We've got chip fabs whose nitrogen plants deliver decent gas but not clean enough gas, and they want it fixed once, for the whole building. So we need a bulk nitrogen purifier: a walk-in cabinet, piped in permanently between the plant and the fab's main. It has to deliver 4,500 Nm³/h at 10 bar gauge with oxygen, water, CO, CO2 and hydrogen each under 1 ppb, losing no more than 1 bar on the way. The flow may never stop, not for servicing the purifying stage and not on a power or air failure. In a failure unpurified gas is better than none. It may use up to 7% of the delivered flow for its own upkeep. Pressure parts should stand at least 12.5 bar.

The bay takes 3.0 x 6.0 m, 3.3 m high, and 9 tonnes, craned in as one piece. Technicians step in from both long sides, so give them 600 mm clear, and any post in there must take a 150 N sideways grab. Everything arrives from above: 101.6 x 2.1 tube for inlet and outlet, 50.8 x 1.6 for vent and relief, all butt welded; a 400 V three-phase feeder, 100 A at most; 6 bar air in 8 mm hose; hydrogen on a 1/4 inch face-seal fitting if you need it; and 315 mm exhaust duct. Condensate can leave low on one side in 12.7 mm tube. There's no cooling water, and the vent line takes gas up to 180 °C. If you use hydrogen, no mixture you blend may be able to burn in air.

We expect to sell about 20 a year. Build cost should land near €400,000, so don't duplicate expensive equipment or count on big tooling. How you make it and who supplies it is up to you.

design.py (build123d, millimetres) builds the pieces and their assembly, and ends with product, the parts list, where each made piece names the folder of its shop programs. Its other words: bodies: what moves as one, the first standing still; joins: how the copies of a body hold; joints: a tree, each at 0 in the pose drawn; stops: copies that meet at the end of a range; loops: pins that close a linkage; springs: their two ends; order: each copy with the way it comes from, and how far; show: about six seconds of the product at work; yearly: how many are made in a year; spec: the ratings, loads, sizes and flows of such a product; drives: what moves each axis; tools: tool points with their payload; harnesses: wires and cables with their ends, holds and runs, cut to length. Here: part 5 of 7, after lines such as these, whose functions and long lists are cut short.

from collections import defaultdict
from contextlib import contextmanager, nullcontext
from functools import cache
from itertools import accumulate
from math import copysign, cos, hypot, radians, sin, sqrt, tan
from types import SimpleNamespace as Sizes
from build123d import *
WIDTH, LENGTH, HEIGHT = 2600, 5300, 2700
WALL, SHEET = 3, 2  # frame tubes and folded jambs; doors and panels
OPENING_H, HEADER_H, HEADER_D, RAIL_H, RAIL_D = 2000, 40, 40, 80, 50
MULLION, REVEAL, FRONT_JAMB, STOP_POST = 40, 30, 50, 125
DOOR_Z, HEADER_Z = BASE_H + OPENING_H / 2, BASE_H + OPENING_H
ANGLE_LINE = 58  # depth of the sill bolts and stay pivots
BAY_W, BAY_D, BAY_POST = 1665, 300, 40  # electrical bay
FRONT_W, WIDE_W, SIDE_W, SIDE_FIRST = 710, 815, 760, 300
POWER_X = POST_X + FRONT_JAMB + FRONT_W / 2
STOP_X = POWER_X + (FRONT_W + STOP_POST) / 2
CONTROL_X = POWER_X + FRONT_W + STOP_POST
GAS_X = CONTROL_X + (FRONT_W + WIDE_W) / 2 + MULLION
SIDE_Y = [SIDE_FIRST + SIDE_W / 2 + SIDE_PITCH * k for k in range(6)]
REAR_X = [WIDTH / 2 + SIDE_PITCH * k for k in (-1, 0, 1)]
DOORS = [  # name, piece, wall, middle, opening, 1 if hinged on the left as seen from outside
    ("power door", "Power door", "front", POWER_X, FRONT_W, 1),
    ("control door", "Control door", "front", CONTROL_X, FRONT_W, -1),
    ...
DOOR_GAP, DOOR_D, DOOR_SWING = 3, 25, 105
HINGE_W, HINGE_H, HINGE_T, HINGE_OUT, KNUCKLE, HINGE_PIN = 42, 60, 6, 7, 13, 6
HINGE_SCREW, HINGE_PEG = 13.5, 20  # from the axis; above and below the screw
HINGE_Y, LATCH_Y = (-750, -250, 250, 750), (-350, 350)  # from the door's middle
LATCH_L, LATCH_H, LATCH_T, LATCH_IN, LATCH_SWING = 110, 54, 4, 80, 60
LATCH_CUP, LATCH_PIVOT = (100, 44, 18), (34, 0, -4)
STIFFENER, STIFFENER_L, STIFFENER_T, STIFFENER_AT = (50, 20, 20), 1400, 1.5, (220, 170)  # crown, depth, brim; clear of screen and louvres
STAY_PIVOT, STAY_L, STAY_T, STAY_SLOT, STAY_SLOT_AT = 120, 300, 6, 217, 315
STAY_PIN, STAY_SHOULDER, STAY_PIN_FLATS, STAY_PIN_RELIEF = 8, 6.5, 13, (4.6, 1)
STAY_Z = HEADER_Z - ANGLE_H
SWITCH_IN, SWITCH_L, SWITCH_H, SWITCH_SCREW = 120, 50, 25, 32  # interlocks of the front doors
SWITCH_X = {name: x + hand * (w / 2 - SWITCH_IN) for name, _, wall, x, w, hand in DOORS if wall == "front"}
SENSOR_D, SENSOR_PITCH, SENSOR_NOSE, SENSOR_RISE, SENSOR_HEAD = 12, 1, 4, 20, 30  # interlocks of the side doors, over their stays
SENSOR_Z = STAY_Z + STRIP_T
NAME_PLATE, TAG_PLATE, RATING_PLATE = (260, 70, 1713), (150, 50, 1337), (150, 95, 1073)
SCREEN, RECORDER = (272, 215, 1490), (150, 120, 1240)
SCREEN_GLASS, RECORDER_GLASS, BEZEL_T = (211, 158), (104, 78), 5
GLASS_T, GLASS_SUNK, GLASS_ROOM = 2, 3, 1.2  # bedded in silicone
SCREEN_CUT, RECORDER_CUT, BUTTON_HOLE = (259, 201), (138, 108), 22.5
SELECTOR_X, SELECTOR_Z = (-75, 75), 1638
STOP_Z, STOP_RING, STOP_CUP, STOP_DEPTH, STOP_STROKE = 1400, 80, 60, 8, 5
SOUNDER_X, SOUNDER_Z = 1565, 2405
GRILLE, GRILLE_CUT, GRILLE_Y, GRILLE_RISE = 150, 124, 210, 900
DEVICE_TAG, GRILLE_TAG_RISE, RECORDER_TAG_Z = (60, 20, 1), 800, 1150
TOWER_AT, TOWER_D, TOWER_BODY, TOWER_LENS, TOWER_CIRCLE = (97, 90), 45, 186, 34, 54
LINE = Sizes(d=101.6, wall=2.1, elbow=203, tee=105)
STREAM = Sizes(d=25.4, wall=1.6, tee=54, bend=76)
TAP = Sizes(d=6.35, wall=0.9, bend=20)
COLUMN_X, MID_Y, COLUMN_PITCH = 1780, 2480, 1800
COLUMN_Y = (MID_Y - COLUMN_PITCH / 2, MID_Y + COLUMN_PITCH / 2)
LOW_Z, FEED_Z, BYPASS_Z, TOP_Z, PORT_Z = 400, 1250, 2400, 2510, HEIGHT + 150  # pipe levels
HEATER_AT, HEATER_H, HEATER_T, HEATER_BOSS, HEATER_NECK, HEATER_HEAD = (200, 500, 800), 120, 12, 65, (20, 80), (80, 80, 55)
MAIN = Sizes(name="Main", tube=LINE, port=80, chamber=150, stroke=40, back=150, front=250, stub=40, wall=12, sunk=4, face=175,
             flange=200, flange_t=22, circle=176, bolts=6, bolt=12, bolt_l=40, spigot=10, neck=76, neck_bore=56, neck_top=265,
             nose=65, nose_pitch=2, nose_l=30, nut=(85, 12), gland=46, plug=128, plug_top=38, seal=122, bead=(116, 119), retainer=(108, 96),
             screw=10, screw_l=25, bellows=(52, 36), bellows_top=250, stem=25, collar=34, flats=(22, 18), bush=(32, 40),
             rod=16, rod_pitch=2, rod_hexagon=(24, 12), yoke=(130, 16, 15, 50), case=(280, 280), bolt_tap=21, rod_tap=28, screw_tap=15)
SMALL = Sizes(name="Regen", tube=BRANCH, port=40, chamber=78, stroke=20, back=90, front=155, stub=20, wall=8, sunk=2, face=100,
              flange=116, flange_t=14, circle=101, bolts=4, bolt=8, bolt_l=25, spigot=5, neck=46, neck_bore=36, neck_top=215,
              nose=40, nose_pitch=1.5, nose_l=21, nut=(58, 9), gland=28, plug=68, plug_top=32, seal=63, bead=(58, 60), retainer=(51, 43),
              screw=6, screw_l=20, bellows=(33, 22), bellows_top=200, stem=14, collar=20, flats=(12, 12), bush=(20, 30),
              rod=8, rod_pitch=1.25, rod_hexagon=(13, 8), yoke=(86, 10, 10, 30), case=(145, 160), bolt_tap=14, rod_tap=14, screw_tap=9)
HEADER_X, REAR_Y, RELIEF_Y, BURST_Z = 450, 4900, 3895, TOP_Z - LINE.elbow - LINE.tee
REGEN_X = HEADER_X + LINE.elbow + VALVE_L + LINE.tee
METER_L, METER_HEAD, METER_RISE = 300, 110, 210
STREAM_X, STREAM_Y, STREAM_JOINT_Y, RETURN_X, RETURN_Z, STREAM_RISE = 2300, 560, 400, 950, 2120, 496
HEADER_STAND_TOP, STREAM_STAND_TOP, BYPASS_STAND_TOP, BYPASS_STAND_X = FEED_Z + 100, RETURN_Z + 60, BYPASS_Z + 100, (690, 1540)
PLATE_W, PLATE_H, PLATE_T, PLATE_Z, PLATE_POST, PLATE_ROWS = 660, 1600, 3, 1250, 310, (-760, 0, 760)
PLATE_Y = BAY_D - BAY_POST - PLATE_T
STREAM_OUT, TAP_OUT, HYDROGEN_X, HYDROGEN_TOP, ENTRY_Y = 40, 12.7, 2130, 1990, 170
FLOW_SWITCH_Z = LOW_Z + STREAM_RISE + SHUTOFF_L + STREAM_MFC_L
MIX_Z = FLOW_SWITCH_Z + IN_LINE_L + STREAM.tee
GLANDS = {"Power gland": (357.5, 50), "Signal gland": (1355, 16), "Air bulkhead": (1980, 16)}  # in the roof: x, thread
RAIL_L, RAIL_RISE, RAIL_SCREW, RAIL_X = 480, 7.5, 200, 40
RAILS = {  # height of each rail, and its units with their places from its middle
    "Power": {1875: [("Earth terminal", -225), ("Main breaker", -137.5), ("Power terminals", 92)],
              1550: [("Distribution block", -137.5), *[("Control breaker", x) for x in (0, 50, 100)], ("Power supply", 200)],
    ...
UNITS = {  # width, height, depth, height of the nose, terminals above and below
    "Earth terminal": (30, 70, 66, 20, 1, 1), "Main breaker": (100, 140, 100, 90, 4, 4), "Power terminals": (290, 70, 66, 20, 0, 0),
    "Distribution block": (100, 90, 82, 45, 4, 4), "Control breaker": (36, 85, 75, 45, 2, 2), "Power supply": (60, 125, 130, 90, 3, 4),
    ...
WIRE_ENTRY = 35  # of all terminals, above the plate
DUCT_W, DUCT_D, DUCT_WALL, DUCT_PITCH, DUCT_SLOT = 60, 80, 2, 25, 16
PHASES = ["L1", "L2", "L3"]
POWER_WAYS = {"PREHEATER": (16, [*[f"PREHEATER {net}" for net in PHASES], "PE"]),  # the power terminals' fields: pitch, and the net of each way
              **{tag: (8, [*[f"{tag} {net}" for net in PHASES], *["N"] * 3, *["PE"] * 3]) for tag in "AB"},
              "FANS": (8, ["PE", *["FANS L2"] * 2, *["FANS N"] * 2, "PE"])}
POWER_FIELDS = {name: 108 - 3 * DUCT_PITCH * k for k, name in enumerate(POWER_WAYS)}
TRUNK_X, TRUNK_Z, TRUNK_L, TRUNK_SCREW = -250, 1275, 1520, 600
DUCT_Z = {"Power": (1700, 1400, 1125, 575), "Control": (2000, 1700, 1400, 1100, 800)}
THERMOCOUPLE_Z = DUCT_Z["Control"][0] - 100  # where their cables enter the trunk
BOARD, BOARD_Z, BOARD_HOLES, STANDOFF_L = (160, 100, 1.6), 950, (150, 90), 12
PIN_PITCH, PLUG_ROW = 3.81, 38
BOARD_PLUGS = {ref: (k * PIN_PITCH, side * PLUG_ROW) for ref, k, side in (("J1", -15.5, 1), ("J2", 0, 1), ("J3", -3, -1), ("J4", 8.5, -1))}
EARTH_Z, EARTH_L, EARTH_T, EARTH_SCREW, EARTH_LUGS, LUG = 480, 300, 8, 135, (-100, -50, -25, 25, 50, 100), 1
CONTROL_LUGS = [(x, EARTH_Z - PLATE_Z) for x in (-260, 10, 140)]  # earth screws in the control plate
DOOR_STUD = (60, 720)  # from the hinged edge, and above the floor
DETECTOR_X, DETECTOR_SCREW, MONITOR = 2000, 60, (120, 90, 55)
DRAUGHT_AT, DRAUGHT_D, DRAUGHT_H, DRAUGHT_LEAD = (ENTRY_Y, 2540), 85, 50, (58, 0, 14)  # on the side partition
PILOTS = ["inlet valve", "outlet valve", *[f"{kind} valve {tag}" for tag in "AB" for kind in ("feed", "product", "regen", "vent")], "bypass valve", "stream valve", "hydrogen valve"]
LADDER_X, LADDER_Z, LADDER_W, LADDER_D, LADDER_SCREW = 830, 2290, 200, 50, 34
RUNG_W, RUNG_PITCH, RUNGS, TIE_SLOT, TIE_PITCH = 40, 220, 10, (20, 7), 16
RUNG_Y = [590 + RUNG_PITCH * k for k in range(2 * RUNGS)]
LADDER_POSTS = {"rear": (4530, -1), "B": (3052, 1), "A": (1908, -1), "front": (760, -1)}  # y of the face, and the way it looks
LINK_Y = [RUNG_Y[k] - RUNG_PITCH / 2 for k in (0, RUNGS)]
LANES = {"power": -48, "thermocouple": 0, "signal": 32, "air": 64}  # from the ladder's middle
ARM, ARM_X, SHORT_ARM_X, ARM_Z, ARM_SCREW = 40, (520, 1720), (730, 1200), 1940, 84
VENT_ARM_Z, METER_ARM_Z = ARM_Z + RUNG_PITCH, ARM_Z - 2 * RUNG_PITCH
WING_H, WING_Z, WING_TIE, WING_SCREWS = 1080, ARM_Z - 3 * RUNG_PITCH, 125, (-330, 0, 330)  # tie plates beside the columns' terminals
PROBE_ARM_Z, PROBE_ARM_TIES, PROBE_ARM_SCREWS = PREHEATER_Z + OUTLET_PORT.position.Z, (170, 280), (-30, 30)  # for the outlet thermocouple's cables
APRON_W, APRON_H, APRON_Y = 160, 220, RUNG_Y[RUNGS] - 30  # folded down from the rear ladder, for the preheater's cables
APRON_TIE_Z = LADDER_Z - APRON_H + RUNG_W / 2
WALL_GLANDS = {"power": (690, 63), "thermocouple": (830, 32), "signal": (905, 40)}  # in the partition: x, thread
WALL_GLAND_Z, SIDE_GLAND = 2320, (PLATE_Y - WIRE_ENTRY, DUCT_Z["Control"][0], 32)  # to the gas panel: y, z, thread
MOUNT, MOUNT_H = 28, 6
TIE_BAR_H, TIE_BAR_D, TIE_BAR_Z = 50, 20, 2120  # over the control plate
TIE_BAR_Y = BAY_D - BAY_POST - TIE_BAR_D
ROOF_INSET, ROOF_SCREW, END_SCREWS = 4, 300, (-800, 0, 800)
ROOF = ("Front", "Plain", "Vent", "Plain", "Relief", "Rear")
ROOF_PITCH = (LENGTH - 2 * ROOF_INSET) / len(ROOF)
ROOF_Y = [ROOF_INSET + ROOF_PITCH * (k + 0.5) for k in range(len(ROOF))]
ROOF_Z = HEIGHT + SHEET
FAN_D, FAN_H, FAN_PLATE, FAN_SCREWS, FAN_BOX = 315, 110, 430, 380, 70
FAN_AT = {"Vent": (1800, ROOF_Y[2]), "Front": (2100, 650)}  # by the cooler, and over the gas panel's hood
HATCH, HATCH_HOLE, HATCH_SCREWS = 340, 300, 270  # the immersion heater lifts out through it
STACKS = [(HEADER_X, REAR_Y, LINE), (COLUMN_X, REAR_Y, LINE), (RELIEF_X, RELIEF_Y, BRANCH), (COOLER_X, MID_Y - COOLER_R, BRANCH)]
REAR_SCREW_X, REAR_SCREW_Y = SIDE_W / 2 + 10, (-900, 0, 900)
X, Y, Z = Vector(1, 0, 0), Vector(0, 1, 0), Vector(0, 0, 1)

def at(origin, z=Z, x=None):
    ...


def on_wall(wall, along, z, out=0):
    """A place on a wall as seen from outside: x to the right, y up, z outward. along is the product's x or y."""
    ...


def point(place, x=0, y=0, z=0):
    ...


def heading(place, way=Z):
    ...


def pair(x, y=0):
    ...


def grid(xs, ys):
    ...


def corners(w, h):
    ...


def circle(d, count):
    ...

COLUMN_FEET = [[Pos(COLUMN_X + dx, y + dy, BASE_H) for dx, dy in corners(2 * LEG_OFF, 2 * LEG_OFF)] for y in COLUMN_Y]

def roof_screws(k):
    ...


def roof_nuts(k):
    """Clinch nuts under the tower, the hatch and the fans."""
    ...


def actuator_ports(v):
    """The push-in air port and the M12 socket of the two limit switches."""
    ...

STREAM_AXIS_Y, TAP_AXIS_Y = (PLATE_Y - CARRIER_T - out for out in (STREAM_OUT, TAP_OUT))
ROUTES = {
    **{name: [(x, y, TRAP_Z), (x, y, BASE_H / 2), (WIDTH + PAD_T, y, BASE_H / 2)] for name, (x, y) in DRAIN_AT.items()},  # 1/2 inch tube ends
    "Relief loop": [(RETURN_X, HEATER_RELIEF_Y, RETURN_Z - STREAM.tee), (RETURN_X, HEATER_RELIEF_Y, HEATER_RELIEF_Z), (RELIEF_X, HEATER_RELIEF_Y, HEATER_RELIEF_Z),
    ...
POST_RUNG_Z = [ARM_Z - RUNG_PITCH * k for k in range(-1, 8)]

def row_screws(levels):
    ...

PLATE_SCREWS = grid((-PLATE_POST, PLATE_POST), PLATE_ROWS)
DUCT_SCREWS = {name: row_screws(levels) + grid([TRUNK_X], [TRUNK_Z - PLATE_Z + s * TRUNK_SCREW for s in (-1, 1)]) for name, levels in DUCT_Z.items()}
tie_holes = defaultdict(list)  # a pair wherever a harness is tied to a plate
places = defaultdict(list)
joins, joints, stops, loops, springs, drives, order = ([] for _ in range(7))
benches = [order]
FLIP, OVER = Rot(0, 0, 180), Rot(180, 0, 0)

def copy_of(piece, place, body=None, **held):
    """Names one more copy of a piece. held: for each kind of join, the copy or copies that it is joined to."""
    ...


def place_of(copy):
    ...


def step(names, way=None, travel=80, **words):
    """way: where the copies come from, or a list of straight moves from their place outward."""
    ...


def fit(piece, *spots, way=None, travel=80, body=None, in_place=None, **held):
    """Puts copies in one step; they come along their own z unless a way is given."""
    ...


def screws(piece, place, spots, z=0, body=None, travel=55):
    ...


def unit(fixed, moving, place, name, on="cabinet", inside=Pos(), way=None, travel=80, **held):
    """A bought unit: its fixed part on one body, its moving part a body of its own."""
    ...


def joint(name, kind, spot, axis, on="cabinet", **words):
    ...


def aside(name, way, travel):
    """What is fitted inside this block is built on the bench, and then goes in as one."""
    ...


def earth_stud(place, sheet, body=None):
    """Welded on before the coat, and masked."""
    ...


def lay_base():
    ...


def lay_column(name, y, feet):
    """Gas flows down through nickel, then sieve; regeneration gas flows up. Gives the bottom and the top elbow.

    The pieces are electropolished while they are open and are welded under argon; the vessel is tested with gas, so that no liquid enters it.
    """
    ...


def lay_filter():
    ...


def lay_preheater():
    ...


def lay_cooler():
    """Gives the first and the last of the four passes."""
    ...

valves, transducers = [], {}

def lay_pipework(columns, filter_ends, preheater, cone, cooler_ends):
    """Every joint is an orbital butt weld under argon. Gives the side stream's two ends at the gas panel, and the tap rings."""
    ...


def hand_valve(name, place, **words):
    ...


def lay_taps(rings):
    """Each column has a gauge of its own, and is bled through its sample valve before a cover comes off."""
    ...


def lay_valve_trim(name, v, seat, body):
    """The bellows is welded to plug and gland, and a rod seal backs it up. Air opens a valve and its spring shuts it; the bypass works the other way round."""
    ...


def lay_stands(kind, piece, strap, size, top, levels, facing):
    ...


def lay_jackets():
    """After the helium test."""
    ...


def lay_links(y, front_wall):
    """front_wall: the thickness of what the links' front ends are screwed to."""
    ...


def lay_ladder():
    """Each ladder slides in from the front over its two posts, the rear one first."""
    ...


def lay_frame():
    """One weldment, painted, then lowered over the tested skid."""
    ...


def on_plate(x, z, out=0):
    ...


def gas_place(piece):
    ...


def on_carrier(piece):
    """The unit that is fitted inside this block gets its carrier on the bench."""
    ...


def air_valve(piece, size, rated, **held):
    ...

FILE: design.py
def lay_gas_panel(stream, feed):
    """Purified nitrogen comes up from below, hydrogen down from the roof; the blend leaves over the plate."""
    with aside("gas panel", -Y, 400):
        fit("Gas plate", on_plate(GAS_X, PLATE_Z, -PLATE_T))
        with on_carrier("Stream valve"):
            first = air_valve("Stream valve", STREAM, 1200)
        check = fit("Stream check valve", Pos(ROUTES["Panel tube"][-1]), way=-Z, weld=first)  # keeps hydrogen from the product
        with on_carrier("Stream controller"):
            last = fit("Stream controller", gas_place("Stream controller"), weld=first)
        last = fit("Flow switch", Pos(STREAM_X, STREAM_AXIS_Y, FLOW_SWITCH_Z), weld=last)  # ahead of the tee, it proves nitrogen alone
        mixer = fit("Mixing tee", at((STREAM_X, STREAM_AXIS_Y, MIX_Z), -X, Z), way=Z, weld=last)
        with on_carrier("Hand valve"):
            cock = hand_valve("hydrogen hand valve", gas_place("Hand valve"))
        with on_carrier("Hydrogen valve"):
            last = air_valve("Hydrogen valve", TAP, 200, weld=cock)
        with on_carrier("Hydrogen controller"):
            last = fit("Hydrogen controller", gas_place("Hydrogen controller"), weld=last)
        last = fit("Check valve", Pos(ROUTES["Hydrogen link"][0]), way=-Y, weld=last)
        fit("Hydrogen link", Pos(ROUTES["Hydrogen link"][0]), way=-Y, weld=[last, mixer])
        for piece in ("Air regulator", "Pilot manifold"):
            with on_carrier(piece):
                fit(piece, gas_place(piece))
    screws("Panel screw", on_plate(GAS_X, PLATE_Z), PLATE_SCREWS)
    fit("Panel tube", Pos(ROUTES["Panel tube"][0]), way=-Y, travel=450, weld=[stream, check])
    fit("Blend tube", Pos(ROUTES["Blend tube"][0]), way=-Y, travel=450, weld=[feed, mixer])
    return fit("Hydrogen feed", Pos(ROUTES["Hydrogen feed"][0]), way=[Y * -40, Z * 800], weld=cock)


def lay_switchgear():
    for name, x in (("Power", POWER_X), ("Control", CONTROL_X)):
        with aside(f"{name.lower()} panel", -Y, 400):
            sheet = fit(f"{name} plate", on_plate(x, PLATE_Z, -PLATE_T))
            if name == "Power":
                fit("Earth bar", on_plate(x + RAIL_X, EARTH_Z))
                screws("Panel screw", on_plate(x + RAIL_X, EARTH_Z), pair(EARTH_SCREW), EARTH_T)
                screws("Earth screw", on_plate(x + RAIL_X, EARTH_Z), grid(EARTH_LUGS, [0]), EARTH_T + LUG)
            else:
                board = on_plate(x + RAIL_X, BOARD_Z, STANDOFF_L - PLATE_T)
                fit("Board standoff", *[board * Pos(*s, -STANDOFF_L) for s in corners(*BOARD_HOLES)], way=Y, press=sheet)
                fit("Interface board", board)
                screws("Board screw", board, corners(*BOARD_HOLES), BOARD[2])
                screws("Earth screw", on_plate(x, PLATE_Z), CONTROL_LUGS, LUG)
            rails = {z: fit("DIN rail", on_plate(x + RAIL_X, z)) for z in RAILS[name]}
            fit("Row duct", *[on_plate(x + RAIL_X, z) for z in DUCT_Z[name]])
            fit(f"{name} trunk", on_plate(x + TRUNK_X, TRUNK_Z) * Rot(0, 0, 90))
            screws("Device screw", on_plate(x, PLATE_Z), row_screws(rails), 1)
            screws("Device screw", on_plate(x, PLATE_Z), DUCT_SCREWS[name], DUCT_WALL)
            for z, row in RAILS[name].items():
                for piece, along in row:
                    fit(piece, on_plate(x + RAIL_X + along, z), snap=rails[z])
        screws("Panel screw", on_plate(x, PLATE_Z), PLATE_SCREWS)


def fan(name, parts, place, rpm, torque):
    joint(name, "hinge", place.position, heading(place))
    drives.append({"joint": name, "by": parts, "rated": torque, "peak": 1.5 * torque, "speed": 6 * rpm, "brake": False})


def lay_frame_devices():
    y, z, d = SIDE_GLAND
    for place, d in [*[(at((x, BAY_D + SHEET, WALL_GLAND_Z), Y), size) for x, size in WALL_GLANDS.values()], (at((BAY_W, y, z), X), d)]:
        fit(f"Gland M{d}", place)
        fit(f"Gland nut M{d}", place * Pos(0, 0, -SHEET) * OVER)
    detector = at((DETECTOR_X, BAY_D, HEIGHT - RAIL_H / 2), Y, -X)
    fit("Hydrogen detector", detector)
    screws("Device screw", detector, pair(DETECTOR_SCREW), 3)
    sounder = on_wall("front", SOUNDER_X, SOUNDER_Z)
    fit("Sounder", sounder)
    fit("Device nut", sounder * Pos(0, 0, -SHEET) * OVER)
    guard = on_wall("front", STOP_X, STOP_Z)
    fit("Stop guard", guard)
    fit("Stop guard nut", guard * Pos(0, 0, -WALL) * OVER)
    parts = unit("Stop switch", "Stop button", guard * Pos(0, 0, -STOP_DEPTH), "emergency stop")
    fit("Device nut", guard * Pos(0, 0, -STOP_DEPTH - 2) * OVER)
    joint("emergency stop", "slide", point(guard, z=-STOP_DEPTH), Y, range=[0, STOP_STROKE], holds_by=parts)
    fit("Outlet grille", on_wall("left", GRILLE_Y, DOOR_Z + GRILLE_RISE), snap="Fan jamb-1")
    fit("Device tag", *[on_wall("left", GRILLE_Y, DOOR_Z + s * GRILLE_TAG_RISE) for s in (-1, 1)], glue="Fan jamb-1")
    inlet = on_wall("left", GRILLE_Y, DOOR_Z - GRILLE_RISE)
    fan("bay fan", unit("Bay fan", "Bay fan rotor", inlet, "bay fan", inside=Pos(0, 0, -57), snap="Fan jamb-1"), inlet * Pos(0, 0, -45), 2700, 0.02)

def lay_interlocks():
    """Heat and hydrogen need all doors shut, clean air, and the gas fan holding the gas panel below the bay's pressure."""
    monitor = at((LADDER_X, LADDER_POSTS["front"][0], METER_ARM_Z), -Y, X)
    fit("Oxygen monitor", monitor)
    screws("Panel screw", monitor, pair(ARM_SCREW), 3, travel=80)
    for x in SWITCH_X.values():
        switch = Pos(x, ANGLE_LINE, STAY_Z) * OVER
        fit("Door switch", switch)
        screws("Device screw", switch, pair(SWITCH_SCREW), 4)
    for x, inward in ((ANGLE_LINE, X), (WIDTH - ANGLE_LINE, -X)):
        fit("Door sensor", *[at((x, y, SENSOR_Z), Z, Y) for y in SIDE_Y], way=[Z * 20, inward * 80, Z * 700])
    entry, tap = at((ANGLE_LINE, BAY_D, SENSOR_Z + SENSOR_RISE), -Y), at((BAY_W - SHEET, *DRAUGHT_AT), -X, -Z)
    fit("Signal gland", entry, way=[Y * -110, X * 80, Z * 700])
    fit("Signal gland nut", entry * Pos(0, 0, -SHEET) * OVER, way=[Y * 60, X * 80, Z * 700])
    fit("Draught switch", tap)
    fit("Device nut", tap * Pos(0, 0, -SHEET) * OVER)


def lay_duct_covers():
    for duct_name, cover in (("Row duct", "Row cover"), ("Power trunk", "Trunk cover"), ("Control trunk", "Trunk cover")):
        for k, place in enumerate(places[duct_name], 1):
            fit(cover, place, travel=30, snap=f"{duct_name}-{k}")


def lay_entries(hydrogen_feed):
    for piece, (x, _) in GLANDS.items():
        fit(piece, Pos(x, ENTRY_Y, ROOF_Z))
        fit(piece + " nut", Pos(x, ENTRY_Y, HEIGHT) * OVER)
    fit("Hydrogen port", Pos(HYDROGEN_X, ENTRY_Y, ROOF_Z), weld=hydrogen_feed)
    fit("Bulkhead nut", Pos(HYDROGEN_X, ENTRY_Y, HEIGHT) * OVER)


def lay_roof(hydrogen_feed):
    for x in REAR_X:
        fit("Rear panel", on_wall("rear", x, DOOR_Z, SHEET))
        screws("Panel screw", on_wall("rear", x, DOOR_Z, SHEET), grid((-REAR_SCREW_X, REAR_SCREW_X), REAR_SCREW_Y))
    panels = []
    for k, kind in enumerate(ROOF):
        with aside(f"roof panel {k + 1}", Z, 250) if roof_nuts(k) else nullcontext():
            panels.append(fit(f"{kind} roof", Pos(WIDTH / 2, ROOF_Y[k], ROOF_Z), travel=250))
            if roof_nuts(k):
                fit("Clinch nut", *[Pos(*s, HEIGHT) * OVER for s in roof_nuts(k)], press=panels[k])
            if kind == "Front":
                lay_entries(hydrogen_feed)
    screws("Panel screw", Pos(), [s for k in range(len(ROOF_Y)) for s in roof_screws(k)], ROOF_Z)
    for x, y, size in STACKS:
        fit("Line collar" if size is LINE else "Branch collar", Pos(x, y, ROOF_Z), travel=200, glue=panels[int((y - ROOF_INSET) // ROOF_PITCH)])
    hatch = Pos(REGEN_X, MID_Y, ROOF_Z)
    fit("Heater hatch", hatch)
    screws("Device screw", hatch, corners(HATCH_SCREWS, HATCH_SCREWS), SHEET)
    for name, spot in zip(("cooler fan", "gas fan"), FAN_AT.values()):
        place = Pos(*spot, ROOF_Z)
        fan(name, unit("Roof fan", "Roof fan rotor", place, name, inside=Pos(0, 0, 28.2), travel=200), place * Pos(0, 0, 55), 1400, 0.5)
        screws("Device screw", place, corners(FAN_SCREWS, FAN_SCREWS), 3)
    tower = [copy_of("Tower body", Pos(*TOWER_AT, ROOF_Z))]
    for k, piece in enumerate(("Green lamp", "Amber lamp", "Red lamp", "Tower cap")):
        tower.append(copy_of(piece, Pos(*TOWER_AT, ROOF_Z + TOWER_BODY + k * TOWER_LENS)))
    step(tower, Z)
    screws("Device screw", Pos(*TOWER_AT, ROOF_Z), circle(TOWER_CIRCLE, 3), 5)


def lay_operator_devices(door, leaf):
    for piece, size in (("Name plate", NAME_PLATE), ("Tag plate", TAG_PLATE), ("Rating plate", RATING_PLATE)):
        fit(piece, on_wall("front", CONTROL_X, size[2]), body=door, glue=leaf)
    fit("Device tag", on_wall("front", CONTROL_X, RECORDER_TAG_Z), body=door, glue=leaf)
    for piece, size, cut in (("Touchscreen", SCREEN, SCREEN_CUT), ("Recorder", RECORDER, RECORDER_CUT)):
        place = on_wall("front", CONTROL_X, size[2])
        case = copy_of(piece, place, door)
        step([case, copy_of(piece + " glass", place * Pos(0, 0, BEZEL_T - GLASS_SUNK), door, glue=case)], -Y, 100)
        for a in (0, 180):
            clamp = place * Rot(0, 0, a) * Pos(cut[0] / 2 - 0.5, 0)
            fit("Panel clamp", clamp, way=heading(clamp, X), travel=20, body=door, clamp=case)
    for name, x in zip(("control selector", "mode selector"), SELECTOR_X):
        place = on_wall("front", CONTROL_X + x, SELECTOR_Z)
        parts = unit("Selector", "Selector knob", place, name, on=door)
        fit("Device nut", place * Pos(0, 0, -SHEET) * OVER, body=door)
        joint(name, "hinge", place.position, Y, on=door, range=[0, 90], holds_by=parts)


def lay_door(name, piece, wall, along, w, hand):
    middle = on_wall(wall, along, DOOR_Z)
    hung, out = middle * Rot(0, 0, 90 - 90 * hand), heading(middle)  # hung: x runs from the hinges to the latches

    def stay(u, z):
        return at(point(middle, hand * (u - w / 2), z - DOOR_Z, -ANGLE_LINE), Z, heading(hung, X))

    arm_z, arm = STAY_Z - STAY_SHOULDER, name + " stay"
    gasket = fit({FRONT_W: "Front gasket", WIDE_W: "Wide gasket", SIDE_W: "Side gasket"}[w], middle * Pos(0, 0, -REVEAL), glue=f"{wall.title()} head angle-1")
    with aside(name, out, 150):
        leaf = fit(piece, hung if piece == "Side door" else middle, body=name)
        rib = Pos(STIFFENER_AT[0] * (piece == "Control door"), STIFFENER_AT[1] * (w == FRONT_W), -SHEET)
        fit("Door stiffener", middle * rib, way=-out, body=name, weld=leaf)  # spot welds
        fit("Hinge bar", hung * Pos(DOOR_GAP / 2 + HINGE_SCREW - w / 2, 0, -SHEET) * OVER, body=name, weld=leaf)
        track = fit("Stay rail", middle * Pos(hand * (STAY_SLOT_AT - w / 2), arm_z - 1 - DOOR_Z, -SHEET), way=-out, body=name, weld=leaf)
        if wall == "front" and along < BAY_W:
            earth_stud(middle * Pos(hand * (DOOR_STUD[0] - w / 2), DOOR_STUD[1] - DOOR_Z, -SHEET) * OVER, leaf, name)
        if name in SWITCH_X:
            fit("Door magnet", on_wall(wall, SWITCH_X[name], STAY_Z - SWITCH_H / 2, -SHEET) * OVER, body=name, glue=leaf)
        if piece == "Control door":
            lay_operator_devices(name, leaf)
    hinges = [hung * Pos(DOOR_GAP / 2 - w / 2, y) for y in HINGE_Y]
    for hinge in hinges:
        unit("Hinge frame leaf", "Hinge door leaf", hinge, name, travel=30)
    step([copy_of("Hinge screw", hinge * Pos(s * HINGE_SCREW, 0, HINGE_T), body) for hinge in hinges for s, body in ((-1, None), (1, name))], out, 30)
    fit("Stay arm", stay(STAY_PIVOT, arm_z), way=-out, travel=60, body=arm)
    from_above = [Z * -30, out * -50, Z * 700]
    fit("Stay pin", stay(STAY_PIVOT, STAY_Z) * OVER, way=from_above)
    slider = fit("Stay pin", stay(STAY_PIVOT + STAY_L, arm_z) * OVER, way=from_above, body=arm)
    latches = [f"{name} latch {k + 1}" for k in range(len(LATCH_Y))]
    joint(name, "hinge", point(hinges[0], z=HINGE_OUT), Z * -hand, range=[0, DOOR_SWING], after=dict.fromkeys(latches, LATCH_SWING))
    joint(arm, "hinge", stay(STAY_PIVOT, arm_z + STAY_T / 2).position, Z)
    loops.append({"between": [name, arm], "type": "slot", "at": stay(STAY_PIVOT + STAY_L, arm_z - 2.5).position, "axis": Z, "along": heading(hung, X)})
    stops.extend([{"joint": name, "at": 0, "between": [leaf, gasket]}, {"joint": name, "at": DOOR_SWING, "between": [track, slider]}])
    for latch, y in zip(latches, LATCH_Y):
        place = hung * Pos(w / 2 - LATCH_IN, y)
        parts = [copy_of("Latch housing", place, name, snap=leaf), copy_of("Latch lever", place, latch)]
        step(parts, out, 60, turn={"at": point(place, LATCH_L / 2), "axis": heading(place, Y), "angle": 45})
        joint(latch, "hinge", point(place, *LATCH_PIVOT), heading(place, Y), on=name, range=[0, LATCH_SWING], holds_by=parts)


def lay_out():
    """Gives the copy after which the ducts are wired."""
    lay_base()
    columns = [lay_column(f"column {tag}", y, feet) for tag, y, feet in zip("AB", COLUMN_Y, COLUMN_FEET)]
    filter_ends = lay_filter()
    preheater, cone = lay_preheater()
    stream_ends, rings = lay_pipework(columns, filter_ends, preheater, cone, lay_cooler())
    lay_taps(rings)
    for each in valves:
        lay_valve_trim(*each)
    lay_stands("header", "Header stand", "Line strap", LINE, HEADER_STAND_TOP, [FEED_Z], -X)
    lay_stands("stream", "Stream stand", "Stream strap", STREAM, STREAM_STAND_TOP, (LOW_Z, RETURN_Z), -Y)
    lay_stands("bypass", "Bypass stand", "Line strap", LINE, BYPASS_STAND_TOP, (LOW_Z, BYPASS_Z), -Y)
    lay_jackets()
    lay_ladder()
    lay_frame()
    lay_links(LINK_Y[0], WALL)
    hydrogen_feed = lay_gas_panel(*stream_ends)
    lay_switchgear()
    lay_frame_devices()
    lay_interlocks()
    wired_after = order[-1]["put"][0]
    lay_duct_covers()
    for door in DOORS:
        lay_door(*door)
    lay_roof(hydrogen_feed)
    return wired_after


WIRED_AFTER = lay_out()


# ================================================================ Wiring and pilot hoses
WIRE_D = {0.5: 1.7, 1.5: 2.9, 6: 4.9, 16: 7.3, 25: 8.7, 50: 12}  # mm2: over the insulation
SUPPLY = ["+24V", "0V"]
COLOURS = {"L1": "brown", "L2": "black", "L3": "grey", "N": "blue", "PE": "green-yellow", "+24V": "red", "0V": "white", "K+": "green", "K-": "white"}
CORE_COLOURS = ("brown", "black", "blue", "grey", "pink", "violet", "yellow")
HEATERS = {"PREHEATER": ("Preheater breaker-1", 16, 39), "A": ("Column breaker-1", 6, 17.4), "B": ("Column breaker-2", 6, 17.4)}  # mm2, A
PLATE_X = {"Power": POWER_X, "Control": CONTROL_X}
BACK_LANE, TERMINAL_Y, FRONT_LANE = PLATE_Y - 17, PLATE_Y - WIRE_ENTRY, PLATE_Y - 50
LAST_SLOT, SIGNAL_PITCH, PLUG_L, TAILS = 9 * DUCT_PITCH, 3.5, 50, {"ferrule": 10, "D-sub 15": 40}
ROW_DUCTS = {row: f"Row duct-{k + 1}" for k, row in enumerate((name, z) for name, levels in DUCT_Z.items() for z in levels)}
GAS_LANE = GAS_X - PLATE_POST + 32  # down the gas plate, beside its post
PRODUCT_TIE_Z = (800, 850)  # of a product valve's hose and cable, on the tie plate
FIELD_Z = DUCT_Z["Control"][0]  # the duct over the signal terminals
SCREENED, THIN, STOUT = ("0.34 screened cable", 5.4), ("0.34 cable", 4.5), ("0.34 cable", 6)
HARD_WIRED = {"OXYGEN SAFE": "stop inputs", "DRIVES": "stop outputs", "HYDROGEN SAFE": "Safety relay-1", "DRAUGHT": "Safety relay-1",
              "PERMIT": "permit", "FLOW PERMIT": "J1"}  # these pass the controller by
harnesses, signal_fields = [], defaultdict(list)


def bends_of(points):
    """A line of points without those at which it goes straight on or doubles back."""
    line = points[:1]
    for spot in points[1:]:
        while len(line) > 1 and (line[-1] - line[-2]).normalized().cross(spot - line[-1]).length < 0.5:
            line.pop()
        line += [spot] * ((spot - line[-1]).length > 8)
    return line


class Station:
    """A place on a harness's way, and the station that the way comes from."""

    def __init__(self, spot, before=None, **words):
        self.at, self.before, self.words = Vector(spot), before, words
        self.along = words.get("along") or (self.at - before.at).normalized()

    def back(self):
        return [self, *self.before.back()] if self.before else [self]

    def to(self, *spots, **words):
        for spot in spots:
            self = Station(spot, self, **words) if (Vector(spot) - self.at).length > 1 else self
        return self

    def tie(self, copy, up, *spots):
        """Cable ties on a copy; up: the way that its face looks."""
        for spot in spots:
            way = Vector(spot) - self.at
            along = max((s * axis for axis in (X, Y, Z) for s in (-1, 1) if not axis.dot(up)), key=way.dot)
            self = Station(spot, self, hold={"tie": copy}, up=up, along=along)
        return self

    def mounts(self, sheet, up, *spots, body=None):
        """Ties on mounts, which are stuck on a sheet while its group is on the bench."""
        for spot in spots:
            self = self.tie(f"Tie mount-{len(places['Tie mount']) + 1}", up, Vector(spot) + up * MOUNT_H)
            benches.append(next(group["steps"] for group in order if any(sheet in each.get("put", ()) for each in group.get("steps", ()))))
            fit("Tie mount", at(spot, up, self.along), travel=30, body=body, glue=sheet)
            benches.pop()
        return self

    def through_holes(self, name, *spots):
        """Ties through pairs of holes in a mounting plate; spots: x and z."""
        sheet = f"{name} plate-1"
        for x, z in spots:
            self = self.tie(sheet, -Y, (x, PLATE_Y, z))
            tie = place_of(sheet).inverse() * at(self.at, -Y, self.along)
            tie_holes[name] += [tuple(point(tie, *side))[:2] for side in pair(0, TIE_PITCH / 2)]
        return self

    def duct(self, copy, end):
        """Straight through a duct, with a station at each slot."""
        way = Vector(end) - self.at
        return self.to(*[Vector(end) - way.normalized() * DUCT_PITCH * k for k in reversed(range(int(way.length / DUCT_PITCH)))], duct=copy)

    def leave(self, toward, r, arc=False, **words):
        """The corner at which a branch leaves this straight for a point; it parts from the bundle r or more before. arc: it swings out at once."""
        corner = self.at + self.along * (Vector(toward) - self.at).dot(self.along)
        fork = next(s for s in self.back() if (corner - s.at).dot(self.along) >= r or not s.before or s.before.along.dot(self.along) < 0.99)
        up = self.words.get("up", Vector())
        return Station(fork.at + self.along * 1.6 * r + up * 0.6 * r if arc else corner, fork, along=self.along, up=up, **words)


def through(gland_copy):
    place = place_of(gland_copy)
    return Station(point(place, z=8), along=heading(place), hold={"by": gland_copy})


class Harness:
    """Ends and what joins them; holds and runs follow from the stations that each wire passes. r: room for a bend."""

    def __init__(self, name, r=45, **words):
        self.name, self.r, self.words, self.springy = name, r, words, []
        self.ends, self.rows, self.wires, self.cables, self.fill, self.count = {}, {}, [], [], defaultdict(float), defaultdict(int)

    def end(self, name, last, on, by, spot, out, nets=(), **words):
        """nets: the order of its pins, where that is fixed."""
        self.ends[name] = Station(spot, last, along=-out, nets=list(nets), end={**({"on": on} if on else {}), "by": by, "at": Vector(spot), "out": out, **words})
        return name

    def branch(self, name, lane, on, by, spot, out, *via, arc=False, **words):
        """An end that is reached square from a lane, or by way of some points; spot and out count in its copy's frame."""
        spot, out = point(place_of(on), *spot), heading(place_of(on), out)
        points = [*via, spot + out * (self.r + PLUG_L * (by not in ("fitting", "lead")) + 20 * arc + 10)]
        return self.end(name, lane.leave(points[0], self.r, arc).to(*points), on, by, spot, out, **words)

    def site(self, gland_copy):
        """A cable of the site's, which comes in through the roof: its end, and its gland."""
        entry = through(gland_copy)
        return self.end("site", entry, None, "open", entry.at + Z * PLUG_L, -Z), entry

    def ducts(self, name, top):
        """Lanes down a plate's trunk and along its rows."""
        trunk = top.duct(f"{name} trunk-1", (top.at.X, top.at.Y, DUCT_Z["Power"][-1] - DUCT_PITCH))
        for z in DUCT_Z[name]:
            self.rows[name, z] = trunk.leave((0, 0, z), self.r, duct=f"{name} trunk-1").duct(ROW_DUCTS[name, z], (PLATE_X[name] + RAIL_X + LAST_SLOT, top.at.Y, z))
        return trunk

    def from_duct(self, spot, side):
        """The corner in the duct above (1) or below (-1) a spot, at the nearest slot."""
        name = min(PLATE_X, key=lambda plate_name: abs(PLATE_X[plate_name] - spot.X))
        z, middle = min((z for z in DUCT_Z[name] if side * (z - spot.Z) > 0), key=lambda z: side * z), PLATE_X[name] + RAIL_X
        return self.rows[name, z].leave((middle + DUCT_PITCH * round((spot.X - middle) / DUCT_PITCH), 0, 0), self.r)

    def terminals(self, copy, side, x=0, pitch=SIGNAL_PITCH, last=None, by="ferrule", row=X, nets=()):
        """A group of terminals above (1) or below (-1) a unit on a rail, x from its middle."""
        name = f"{copy.lower()} {'top' if side > 0 else 'bottom'} {x:+.0f}"
        if name not in self.ends:
            spot = point(place_of(copy), x, side * UNITS[copy.rpartition("-")[0]][1] / 2, WIRE_ENTRY)
            self.end(name, last or self.from_duct(spot, side), copy, by, spot, Z * side, nets, row=row, pitch=pitch, fitted_in_place=True)
        return name

    def link(self, upper, lower, nets, mm2, amps, **group):
        """Straight wires from a unit to the one below it."""
        start = self.terminals(upper, -1, last=Station((0, 0, 0), along=Z), **group)
        self.wire(start, self.terminals(lower, 1, last=self.ends[start], **group), nets, mm2, amps)

    def to_front(self, spot, side):
        """From a duct round to a socket that looks at the door."""
        corner = self.from_duct(spot, side)
        return corner.to((corner.at.X, TERMINAL_Y, corner.at.Z - side * 50), (corner.at.X, spot.Y - 95, spot.Z + side * 70), spot - Y * 95)

    def board(self, ref, nets=()):
        spot = point(place_of("Interface board-1"), *BOARD_PLUGS[ref])
        self.ends[ref] = Station(spot, self.to_front(spot, BOARD_PLUGS[ref][1] // PLUG_ROW), nets=list(nets), end={"board": "Interface board-1", "ref": ref})
        return ref

    def switch_port(self, k, side):
        spot = point(place_of("Network switch-1"), DUCT_PITCH * (k - 1), 20 * side, UNITS["Network switch"][2])
        return self.end(f"switch port {k + 1}", self.to_front(spot, side), "Network switch-1", "RJ45", spot, -Y, row=X)

    def pin(self, name, net):
        """The number of the pin that a net takes at an end: its own, or the next."""
        free = self.ends[name].words["nets"]
        free += [net] * (net not in free)
        k = free.index(net)
        free[k] = net if self.ends[name].words["end"].get("by") == "strip" else None
        return str(k + 1)

    def lay(self, a, b, d):
        way = set(self.ends[a].back()) ^ set(self.ends[b].back())
        for station in way:
            self.fill[station] += d * d
            self.count[station] += 1
        return way

    def wire(self, a, b, nets, mm2=0.5, amps=0.1):
        for net in nets:
            self.wires.append([net, f"{a}.{self.pin(a, net)}", f"{b}.{self.pin(b, net)}", f"{mm2} mm2 {COLOURS.get(net.split()[-1], 'blue')}", amps])
            self.lay(a, b, WIRE_D[mm2])

    def cable(self, a, b, kind, d, nets=(), amps=0.05):
        """kind: with nets, what follows the number of cores."""
        cores = [[net, self.pin(a, net), self.pin(b, net), COLOURS.get(net.split()[-1], CORE_COLOURS[k % 7]), amps * (net != "PE")] for k, net in enumerate(nets)]
        self.cables.append({"kind": f"{len(nets)}x{kind}" if nets else kind, "d": d, "from": a, "to": b, **({"cores": cores} if cores else {})})
        way = self.lay(a, b, d)
        if d > 6 or "hose" in kind:  # it can't be dressed, and is cut to length
            self.springy += way

    def land(self, end, cable, nets, slot, reader, last=None):
        """A cable from an end to the signal terminals under a slot; reader: where its signals go on to."""
        nets = [net for net in nets if net]
        self.cable(self.terminals("Signal terminals-1", 1, slot * DUCT_PITCH, last=last), end, *cable, nets)
        signal_fields[slot] += [(net, HARD_WIRED.get(net, reader)) for net in nets]

    def run(self, way, line):
        """Free length and words of the run along some stations."""
        ducts, loop = [s.words.get("duct") for s in way], next((s.words["loop"] for s in way if "loop" in s.words), None)
        if all(ducts) and 2 * ducts.count(ducts[0]) > len(ducts):
            return 0, {"dressed": True, "in": ducts[0]}
        if loop is None and way[-1] not in self.springy:
            return 0, {"dressed": True}
        legs = [b - a for a, b in zip(line, line[1:])]
        turns = [radians(a.get_angle(b)) for a, b in zip(legs, legs[1:])]
        tails = sum(TAILS.get(s.words.get("end", {}).get("by"), 0) for s in way)
        short_cuts = max(s.words.get("sweep", 0.6 * self.r) for s in way[1:]) * sum(2 * tan(a / 2) - a for a in turns)
        cover = {"cover": "ties"} if self.count[way[-1]] > 1 and not tails else {}
        return round(sum(leg.length for leg in legs) - short_cuts - tails + way[-1].words.get("slack", 1)), loop or cover

    def close(self):
        links, names = defaultdict(list), {station: name for name, station in self.ends.items()}
        for station in dict.fromkeys(s for end in self.ends.values() for s in end.back()[::-1] if s in self.fill):
            links[station.before].append(station)
            links[station].append(station.before)
        across = {s: 1.2 * sqrt(max(self.fill.get(s, 0), *[self.fill[n] for n in near if n.before is s], 0)) for s, near in links.items()}
        spot = {s: s.at + s.words.get("up", Vector()) * (across[s] / 2 + 0.5) for s in links}
        holds, runs, rank = {}, [], {s: k for k, s in enumerate(links)}
        for s, near in links.items():
            if s not in names and ("hold" in s.words or len(near) > 2):
                names[s] = f"h{len(holds) + 1}"
                holds[names[s]] = {**s.words.get("hold", {}), "at": spot[s], "along": s.along}
        for way in ([s, n] for s in links if s in names for n in links[s]):
            while way[-1] not in names:
                way.append(next(n for n in links[way[-1]] if n is not way[-2]))
            if rank[way[0]] < rank[way[-1]]:
                line = bends_of([spot[s] for s in way])
                length, words = self.run(way, line)
                runs.append({"via": [names[way[0]], length, *line[1:-1], names[way[-1]]], **words})
        harnesses.append({"name": self.name, **self.words, "ends": {name: s.words["end"] for name, s in self.ends.items()}, "holds": holds, "runs": runs,
                          "wires": self.wires, "cables": self.cables})


def ladder_lanes(start, kind):
    """A lane along the ladder, and its drops down the posts."""
    x, drops = LADDER_X + LANES[kind], {}
    top = start.to((start.at.X, BAY_D + 90, start.at.Z), (x, RUNG_Y[0] - 70, start.at.Z - 10))
    for copy, rungs in (("Front ladder-1", RUNG_Y[:RUNGS]), ("Rear ladder-1", RUNG_Y[RUNGS:])):
        top = top.tie(copy, Z, *[(x, y, LADDER_Z) for y in rungs if y == RUNG_Y[0] or RUNG_Y.index(y) % 2])
    for k, (tag, clear, rungs) in enumerate((("rear", 25, POST_RUNG_Z[:1]), ("B", 85, POST_RUNG_Z[1:]), ("A", 85, POST_RUNG_Z[1:]), ("front", 60, POST_RUNG_Z[1:3])), 1):
        y, looks = LADDER_POSTS[tag]
        corner = Vector(x, y + looks * clear, (LADDER_Z + rungs[0]) / 2 + 15)
        last = top.leave(corner, 60, sweep=50).to(corner).to((x, y, rungs[0] + 40), up=Y * looks)
        drops[tag] = last.tie(f"Ladder post-{k}", Y * looks, *[(x, y, z) for z in rungs])
    return top, drops


def along_arm(last, copy, on_top, *xs):
    """Down onto an arm, and along its top or its front."""
    up = Z if on_top else Y * round(heading(place_of(copy)).Y)
    line = point(place_of(copy), z=-ARM / 2) + up * ARM / 2
    corner, way = Vector(last.at.X, line.Y, line.Z), X if xs[0] > last.at.X else -X
    last = last.to(corner + Z * 70, corner + way * 35 + Z * 25, corner + way * 100 + Z * 4, up=up)
    return last.tie(copy, up, *[(x, line.Y, line.Z) for x in xs])


def arm_lanes(drop, on_top):
    """From the rear post toward the inlet, and toward the outlet."""
    ties = {"inlet": (LADDER_X - 130, ARM_X[0] + 30), "outlet": (LADDER_X + 230, 1380, ARM_X[1] - 30)}
    return {tag: along_arm(drop, "Ladder arm-1", on_top, *xs) for tag, xs in ties.items()}


def over_wing(h, posts, tag, z, arc=False):
    """From a column's post to the edge of its tie plate."""
    y, looks = LADDER_POSTS[tag]
    spot = Vector(LADDER_X + LADDER_W / 2, y + looks * WING_TIE, z)
    return posts[tag].leave(spot, h.r, arc).to(spot - Y * looks * h.r, up=-X).tie(f"Tie plate-{'AB'.index(tag) + 1}", -X, spot)


def column_end(h, name, posts, tag, copy, spot, arc=False):
    """A lead of a column's heater or thermocouple."""
    return h.branch(name, over_wing(h, posts, tag, point(place_of(copy), *spot).Z, arc), copy, "lead", spot, Z)


def valve_end(h, name, lanes, port, by, **words):
    """An end at the air port (0) or the switch socket (1) of a valve's actuator."""
    (top, posts, arms), kind, tag, via = lanes, name.split()[0], name[-1], []
    case = next(drive["by"][0] for drive in drives if drive["joint"] == name)
    socket = actuator_ports(SMALL if "Regen" in case else MAIN)[port]
    before = point(place_of(case) * socket, z=h.r + PLUG_L * port + 10)
    if kind in (*arms, "bypass"):
        lane = arms.get(kind, arms["outlet"])
    elif kind == "vent":
        y, looks = LADDER_POSTS[tag]
        lane = along_arm(top.leave((0, y + looks * (ARM if port else ARM / 2), 0), h.r), f"Short arm-{'AB'.index(tag) + 1}", not port, top.at.X + 130, SHORT_ARM_X[1] - 30)
        via = [lane.at + X * (h.r + 30 * port)]
    elif kind == "product":
        lane = over_wing(h, posts, tag, PRODUCT_TIE_Z[port])
    elif kind == "feed":
        lane = next(s for s in posts[tag].back() if "sweep" in s.words)
    else:
        y, looks = LADDER_POSTS[tag]
        lane, via = posts[tag], [(LADDER_X + LADDER_W / 2 + 30, y + looks * 50, before.Z + 40)]
    return h.branch(name, lane, case, by, socket.position, heading(socket), *via, arc=kind in ("regen", "bypass"), **words)


def preheater_end(h, top, level):
    """Down the rear ladder's apron, behind the hot feed tube, and into the terminal box."""
    out, x = (Y - X).normalized(), top.at.X + 48
    last = top.leave((0, APRON_Y - 110, 0), h.r).to((x, APRON_Y, APRON_TIE_Z + 90), up=-Y).tie("Rear ladder-1", -Y, (x, APRON_Y, APRON_TIE_Z))
    return h.branch("preheater", last, "Immersion heater-1", "lead", out * 95 + Z * level, out)


def lay_supply():
    h = Harness("Supply")
    site, entry = h.site("Power gland-1")
    spot = Vector(entry.at.X, TERMINAL_Y, HEADER_Z)
    jacket = h.ends["jacket"] = Station(spot, entry.to(entry.at - Z * 100, spot + Z * 100), nets=[], end={"by": "strip", "at": spot, "along": -Z})
    h.cable(site, "jacket", "50 cable", 35, [*PHASES, "N", "PE"], 80)
    for copy, nets, amps in (("Main breaker-1", [*PHASES, "N"], 80), ("Earth terminal-1", ["PE"], 0)):
        above = jacket.to(spot - Z * 60, (place_of(copy).position.X, TERMINAL_Y, spot.Z - 140))
        h.wire("jacket", h.terminals(copy, 1, pitch=DUCT_PITCH, last=above), nets, 50, amps)
    h.close()


def panel_side(h, name, first, count):
    """The lower clamps of some ways in a field of the power terminals."""
    pitch, nets = POWER_WAYS[name]
    return h.terminals("Power terminals-1", -1, POWER_FIELDS[name] + pitch * (first + (count - len(nets)) / 2), pitch, nets=nets[first:first + count])


def lay_mains():
    h, poles = Harness("Mains", after=WIRED_AFTER), {}
    trunk = h.ducts("Power", Station((POWER_X + TRUNK_X, BACK_LANE, FIELD_Z), along=-Z))
    for k, net in enumerate([*PHASES, "N"]):
        h.link("Main breaker-1", "Distribution block-1", [net], 50, 80, x=DUCT_PITCH * (k - 1.5))
        poles[net] = h.terminals("Distribution block-1", -1, DUCT_PITCH * (k - 1.5), 10, row=Y)
    for k, (name, (breaker, mm2, amps)) in enumerate(HEATERS.items(), 1):
        field = panel_side(h, name, 0, len(PHASES) + (name in "AB"))
        for net in PHASES:
            h.wire(poles[net], h.terminals(breaker, 1, pitch=18), [net], mm2, amps)
        h.link(breaker, f"Contactor-{k}", [f"{name} FUSED {net}" for net in PHASES], mm2, amps, pitch=14)
        h.link(f"Contactor-{k}", f"Heater relay-{k}", [f"{name} SWITCHED {net}" for net in PHASES], mm2, amps, pitch=14)
        h.wire(h.terminals(f"Heater relay-{k}", -1, pitch=14), field, [f"{name} {net}" for net in PHASES], mm2, amps)
        if name in "AB":
            h.wire(poles["N"], field, ["N"], mm2, 0)
    fan_end = h.branch("bay fan", trunk, "Bay fan-1", "lead", (48, 48, -62), -Z)
    for k, (phase, name) in enumerate(zip(PHASES, ("SUPPLY", "FANS", "BAY FAN")), 1):
        feed, out = (h.terminals(f"Control breaker-{k}", side, pitch=18) for side in (-1, 1))
        nets = [f"{name} {phase}", f"{name} N"]
        for net in (phase, "N"):
            h.wire(poles[net], feed, [net], 6, 1.5)
        if name == "BAY FAN":
            h.cable(out, fan_end, "0.75 cable", 5.6, nets, 0.15)
        else:
            h.wire(out, h.terminals("Power supply-1", 1, pitch=8) if k == 1 else panel_side(h, name, 2, 2), nets, 1.5, 1.5)
    h.wire(h.terminals("Earth terminal-1", -1), h.branch("earth bar", trunk, "Earth bar-1", "ring M6", (EARTH_LUGS[0], 0, EARTH_T), -Y, row=-Y), ["PE"], 25, 0)
    lug = point(place_of("Earth bar-1"), EARTH_LUGS[2], 0, EARTH_T)
    h.wire(h.terminals("Power supply-1", 1), h.end("supply earth", h.from_duct(lug, 1), "Earth bar-1", "ring M6", lug, Z, row=-Y), ["PE"], 1.5, 0)
    h.close()


def lay_bonding():
    """From the earth bar to the base and the control plate, on to the insulation monitor, and in hanging loops to the two doors of the electrical bay."""
    h, low = Harness("Bonding", 30), EARTH_Z - 130

    def lug(copy, x, y, z, last=None, out=-Z):
        return h.end(f"{copy.lower()} {x:+}", last, copy, "ring M6", point(place_of(copy), x, y, z), out, row=heading(place_of(copy)))

    def below(name):
        end = h.ends[name]
        return end.to((end.at.X, end.at.Y - 4, low))

    to_door, to_base, to_plate = (lug("Earth bar-1", x, 0, EARTH_T) for x in EARTH_LUGS[1::2])
    last = below(to_base).to(point(place_of("Earth stud-1"), 100, 0, 8))
    h.wire(to_base, lug("Earth stud-1", 0, 0, 2, last, X), ["PE"], 16, 0)
    last = below(to_plate).mounts("Bay post-2", -Y, (POWER_X + PLATE_POST, BAY_D - BAY_POST, low)).to((CONTROL_X + CONTROL_LUGS[0][0], PLATE_Y - 5, low))
    h.wire(to_plate, lug("Control plate-1", *CONTROL_LUGS[0], PLATE_T, last), ["PE"], 6, 0)
    reference = lug("Control plate-1", *CONTROL_LUGS[2], PLATE_T, out=Z)
    h.wire(reference, h.terminals("Insulation monitor-1", -1, last=h.ends[reference]), ["PE"], 1.5, 0)
    for stud, start in (("Earth stud-2", to_door), ("Earth stud-3", lug("Control plate-1", *CONTROL_LUGS[1], PLATE_T))):
        spot = place_of(stud).position
        last = below(start).to((spot.X, ANGLE_LINE + 20, low), (spot.X, ANGLE_LINE, spot.Z - 120), loop={})
        h.wire(start, lug(stud, 0, 0, 2, last), ["PE"], 6, 0)
    h.close()


def lay_heater_cables():
    h, entry = Harness("Heaters and fans", 50), through("Gland M63-1")
    top, posts = ladder_lanes(entry, "power")
    fork = entry.to(*[(entry.at.X, ENTRY_Y, WALL_GLAND_Z - drop) for drop in (0, 130)], sweep=105)
    fields = {name: h.terminals("Power terminals-1", 1, x, POWER_WAYS[name][0], nets=POWER_WAYS[name][1],
                                last=fork.to(fork.at - Z * 35, point(place_of("Power terminals-1"), x, 170, WIRE_ENTRY))) for name, x in POWER_FIELDS.items()}
    h.cable(fields["PREHEATER"], preheater_end(h, top, 175), "25 cable", 24, [*[f"PREHEATER {net}" for net in PHASES], "PE"], HEATERS["PREHEATER"][2])
    for k, (tag, phase) in enumerate(grid("AB", PHASES), 1):
        head = column_end(h, f"band {k}", posts, tag, f"Heater head-{k}", (-15, 0, HEATER_NECK[1] + HEATER_HEAD[2]), arc=True)
        h.cable(fields[tag], head, "6 cable", 11.5, [f"{tag} {phase}", "N", "PE"], HEATERS[tag][2])
    for k, (roof, (x, y)) in enumerate(FAN_AT.items(), 1):
        last = top.leave((0, y, 0), h.r).to((top.at.X, y, HEIGHT - 80), (top.at.X + 60, y, HEIGHT - 20))
        last = last.mounts(f"{roof} roof-1", -Z, *[(u, y, HEIGHT) for u in range(LADDER_X + 90, x - 200, (x - LADDER_X - 310) // 3)])
        motor = h.end(f"roof fan {k}", last, f"Roof fan-{k}", "lead", (x - FAN_BOX / 2, y, HEIGHT - 10), -X)
        h.cable(fields["FANS"], motor, "1.5 cable", 7.1, ["FANS L2", "FANS N", "PE"], 0.7)
    h.close()


def lay_thermocouples():
    """Each heater has two: one for its control loop, one for its limit controller. The preheater is controlled by its outlet, and limited by outlet and sheath."""
    h, entry = Harness("Thermocouples", 35, after=WIRED_AFTER), through("Gland M32-1")
    top, posts = ladder_lanes(entry, "thermocouple")
    x, z = entry.at.X, THERMOCOUPLE_Z
    last = entry.to((x, TERMINAL_Y, WALL_GLAND_Z), (x, BAY_D - 15, z + 220)).mounts("Right partition-1", -Y, (x, BAY_D, z + 140))
    h.ducts("Control", last.to((x, BAY_D - 15, z), (x + 100, FRONT_LANE, z), (CONTROL_X + TRUNK_X + 12, FRONT_LANE, z)))
    ties = [point(place_of("Probe arm-1"), -reach) for reach in PROBE_ARM_TIES]
    window = Vector(top.at.X, LADDER_POSTS["B"][0] - LADDER_D, PROBE_ARM_Z)
    last = posts["B"].leave(window, h.r).to(window).to(ties[0] + Y * h.r, up=-X).tie("Probe arm-1", -X, *ties)
    head = place_of("Outlet thermocouple-1") * Pos(0, 0, 150)
    outlet = h.end("hot gas", last.to(point(head, z=100)), "Outlet thermocouple-1", "lead", head.position, heading(head))
    readers = {preheater_end(h, top, 235): {"WATCH": "Signal module-5", "LIMIT": "Limit controller-1"}, outlet: {"LOOP": "Signal module-6", "LIMIT": "Limit controller-1"}}
    for k, tag in enumerate("AB"):
        module = f"Signal module-{k + 5}"
        band = column_end(h, f"band {tag}", posts, tag, f"Heater head-{3 * k + 2}", (15, 0, HEATER_NECK[1] + HEATER_HEAD[2]))
        readers[band] = {"LOOP": module, "LIMIT": f"Limit controller-{k + 2}"}
        for n in (1, 2):
            readers[column_end(h, f"bed {tag}{n}", posts, tag, f"Thermocouple-{2 * k + n}", (0, 0, 150))] = {"WATCH": module}
    for probe, uses in readers.items():
        for use, reader in uses.items():
            h.cable(h.terminals(reader, 1, by="screw"), probe, "0.22 screened type K cable", 4.6, [f"{probe.upper()} {use} K{pole}" for pole in "+-"], 0)
    h.close()

def over_slot(slot, rise):
    return Vector(CONTROL_X + RAIL_X + slot * DUCT_PITCH, TERMINAL_Y, FIELD_Z + rise)


def on_bar(last, *xs):
    return last.tie("Tie bar-1", -Y, *[(x, TIE_BAR_Y, TIE_BAR_Z) for x in xs or [last.at.X]])


def lay_instruments():
    h, entry = Harness("Instruments", after=WIRED_AFTER), through("Gland M40-1")
    top, posts = ladder_lanes(entry, "signal")
    rear, x = Vector(top.at.X, LADDER_POSTS["rear"][0], ARM_Z), CONTROL_X + TRUNK_X
    fork = posts["rear"].to(rear - Y * ARM + Z * 90, up=-Y, along=-Z)
    arms = arm_lanes(fork, False)
    last = on_bar(entry.to(*[(u, TERMINAL_Y, WALL_GLAND_Z) for u in (entry.at.X, x)])).to((x, TERMINAL_Y, FIELD_Z))
    h.rows["Control", FIELD_Z] = last.duct(ROW_DUCTS["Control", FIELD_Z], over_slot(0, 0))
    for k, name in enumerate(PILOTS[:-2]):
        nets = ["+24V", f"{name.upper()} SHUT", None, f"{name.upper()} OPEN"]
        h.land(valve_end(h, name, (top, posts, arms), 1, "M12 4", nets=nets, keyed="tagged with its valve"), SCREENED, nets, -3 - k // 2, f"Signal module-{k // 6 + 1}")
    nets = ["+24V", "FLOW", "0V"]
    last = fork.to(rear - Y * ARM - Z * ARM, up=-Y).tie("Ladder post-1", -Y, rear - Z * RUNG_PITCH)
    last = along_arm(last.to(last.at - Z * 40, up=-Y), "Short arm-3", False, LADDER_X - 130, HEADER_X + 70)
    h.land(h.branch("flow meter", last, "Flow meter-1", "M12 4", (METER_HEAD / 2, 0, METER_RISE), X, nets=nets, keyed="tagged"), SCREENED, nets, -2, "Signal module-4")
    for tag, copy in transducers.items():
        nets = ["+24V", None, f"{tag.upper()} PRESSURE"]
        x, y, z = place_of(copy).position
        if tag in arms:
            lane, via, slot = arms[tag], (x, arms[tag].at.Y, z), -2
        else:
            lane, via, slot = posts[tag[-1]], (top.at.X, y + copysign(70, MID_Y - y), z - 20), -8
        h.land(h.branch(f"{tag} pressure", lane, copy, "M12 4", (0, 0, 106), Z, via, arc=tag not in arms, nets=nets, keyed="tagged"), SCREENED, nets, slot, "Signal module-4")
    monitor = h.branch("oxygen monitor", posts["front"], "Oxygen monitor-1", "lead", (LANES["signal"], MONITOR[1] / 2, 6), Y)
    h.land(monitor, SCREENED, [*SUPPLY, "OXYGEN IN AIR", "OXYGEN SAFE"], -9, "Signal module-4")
    h.close()
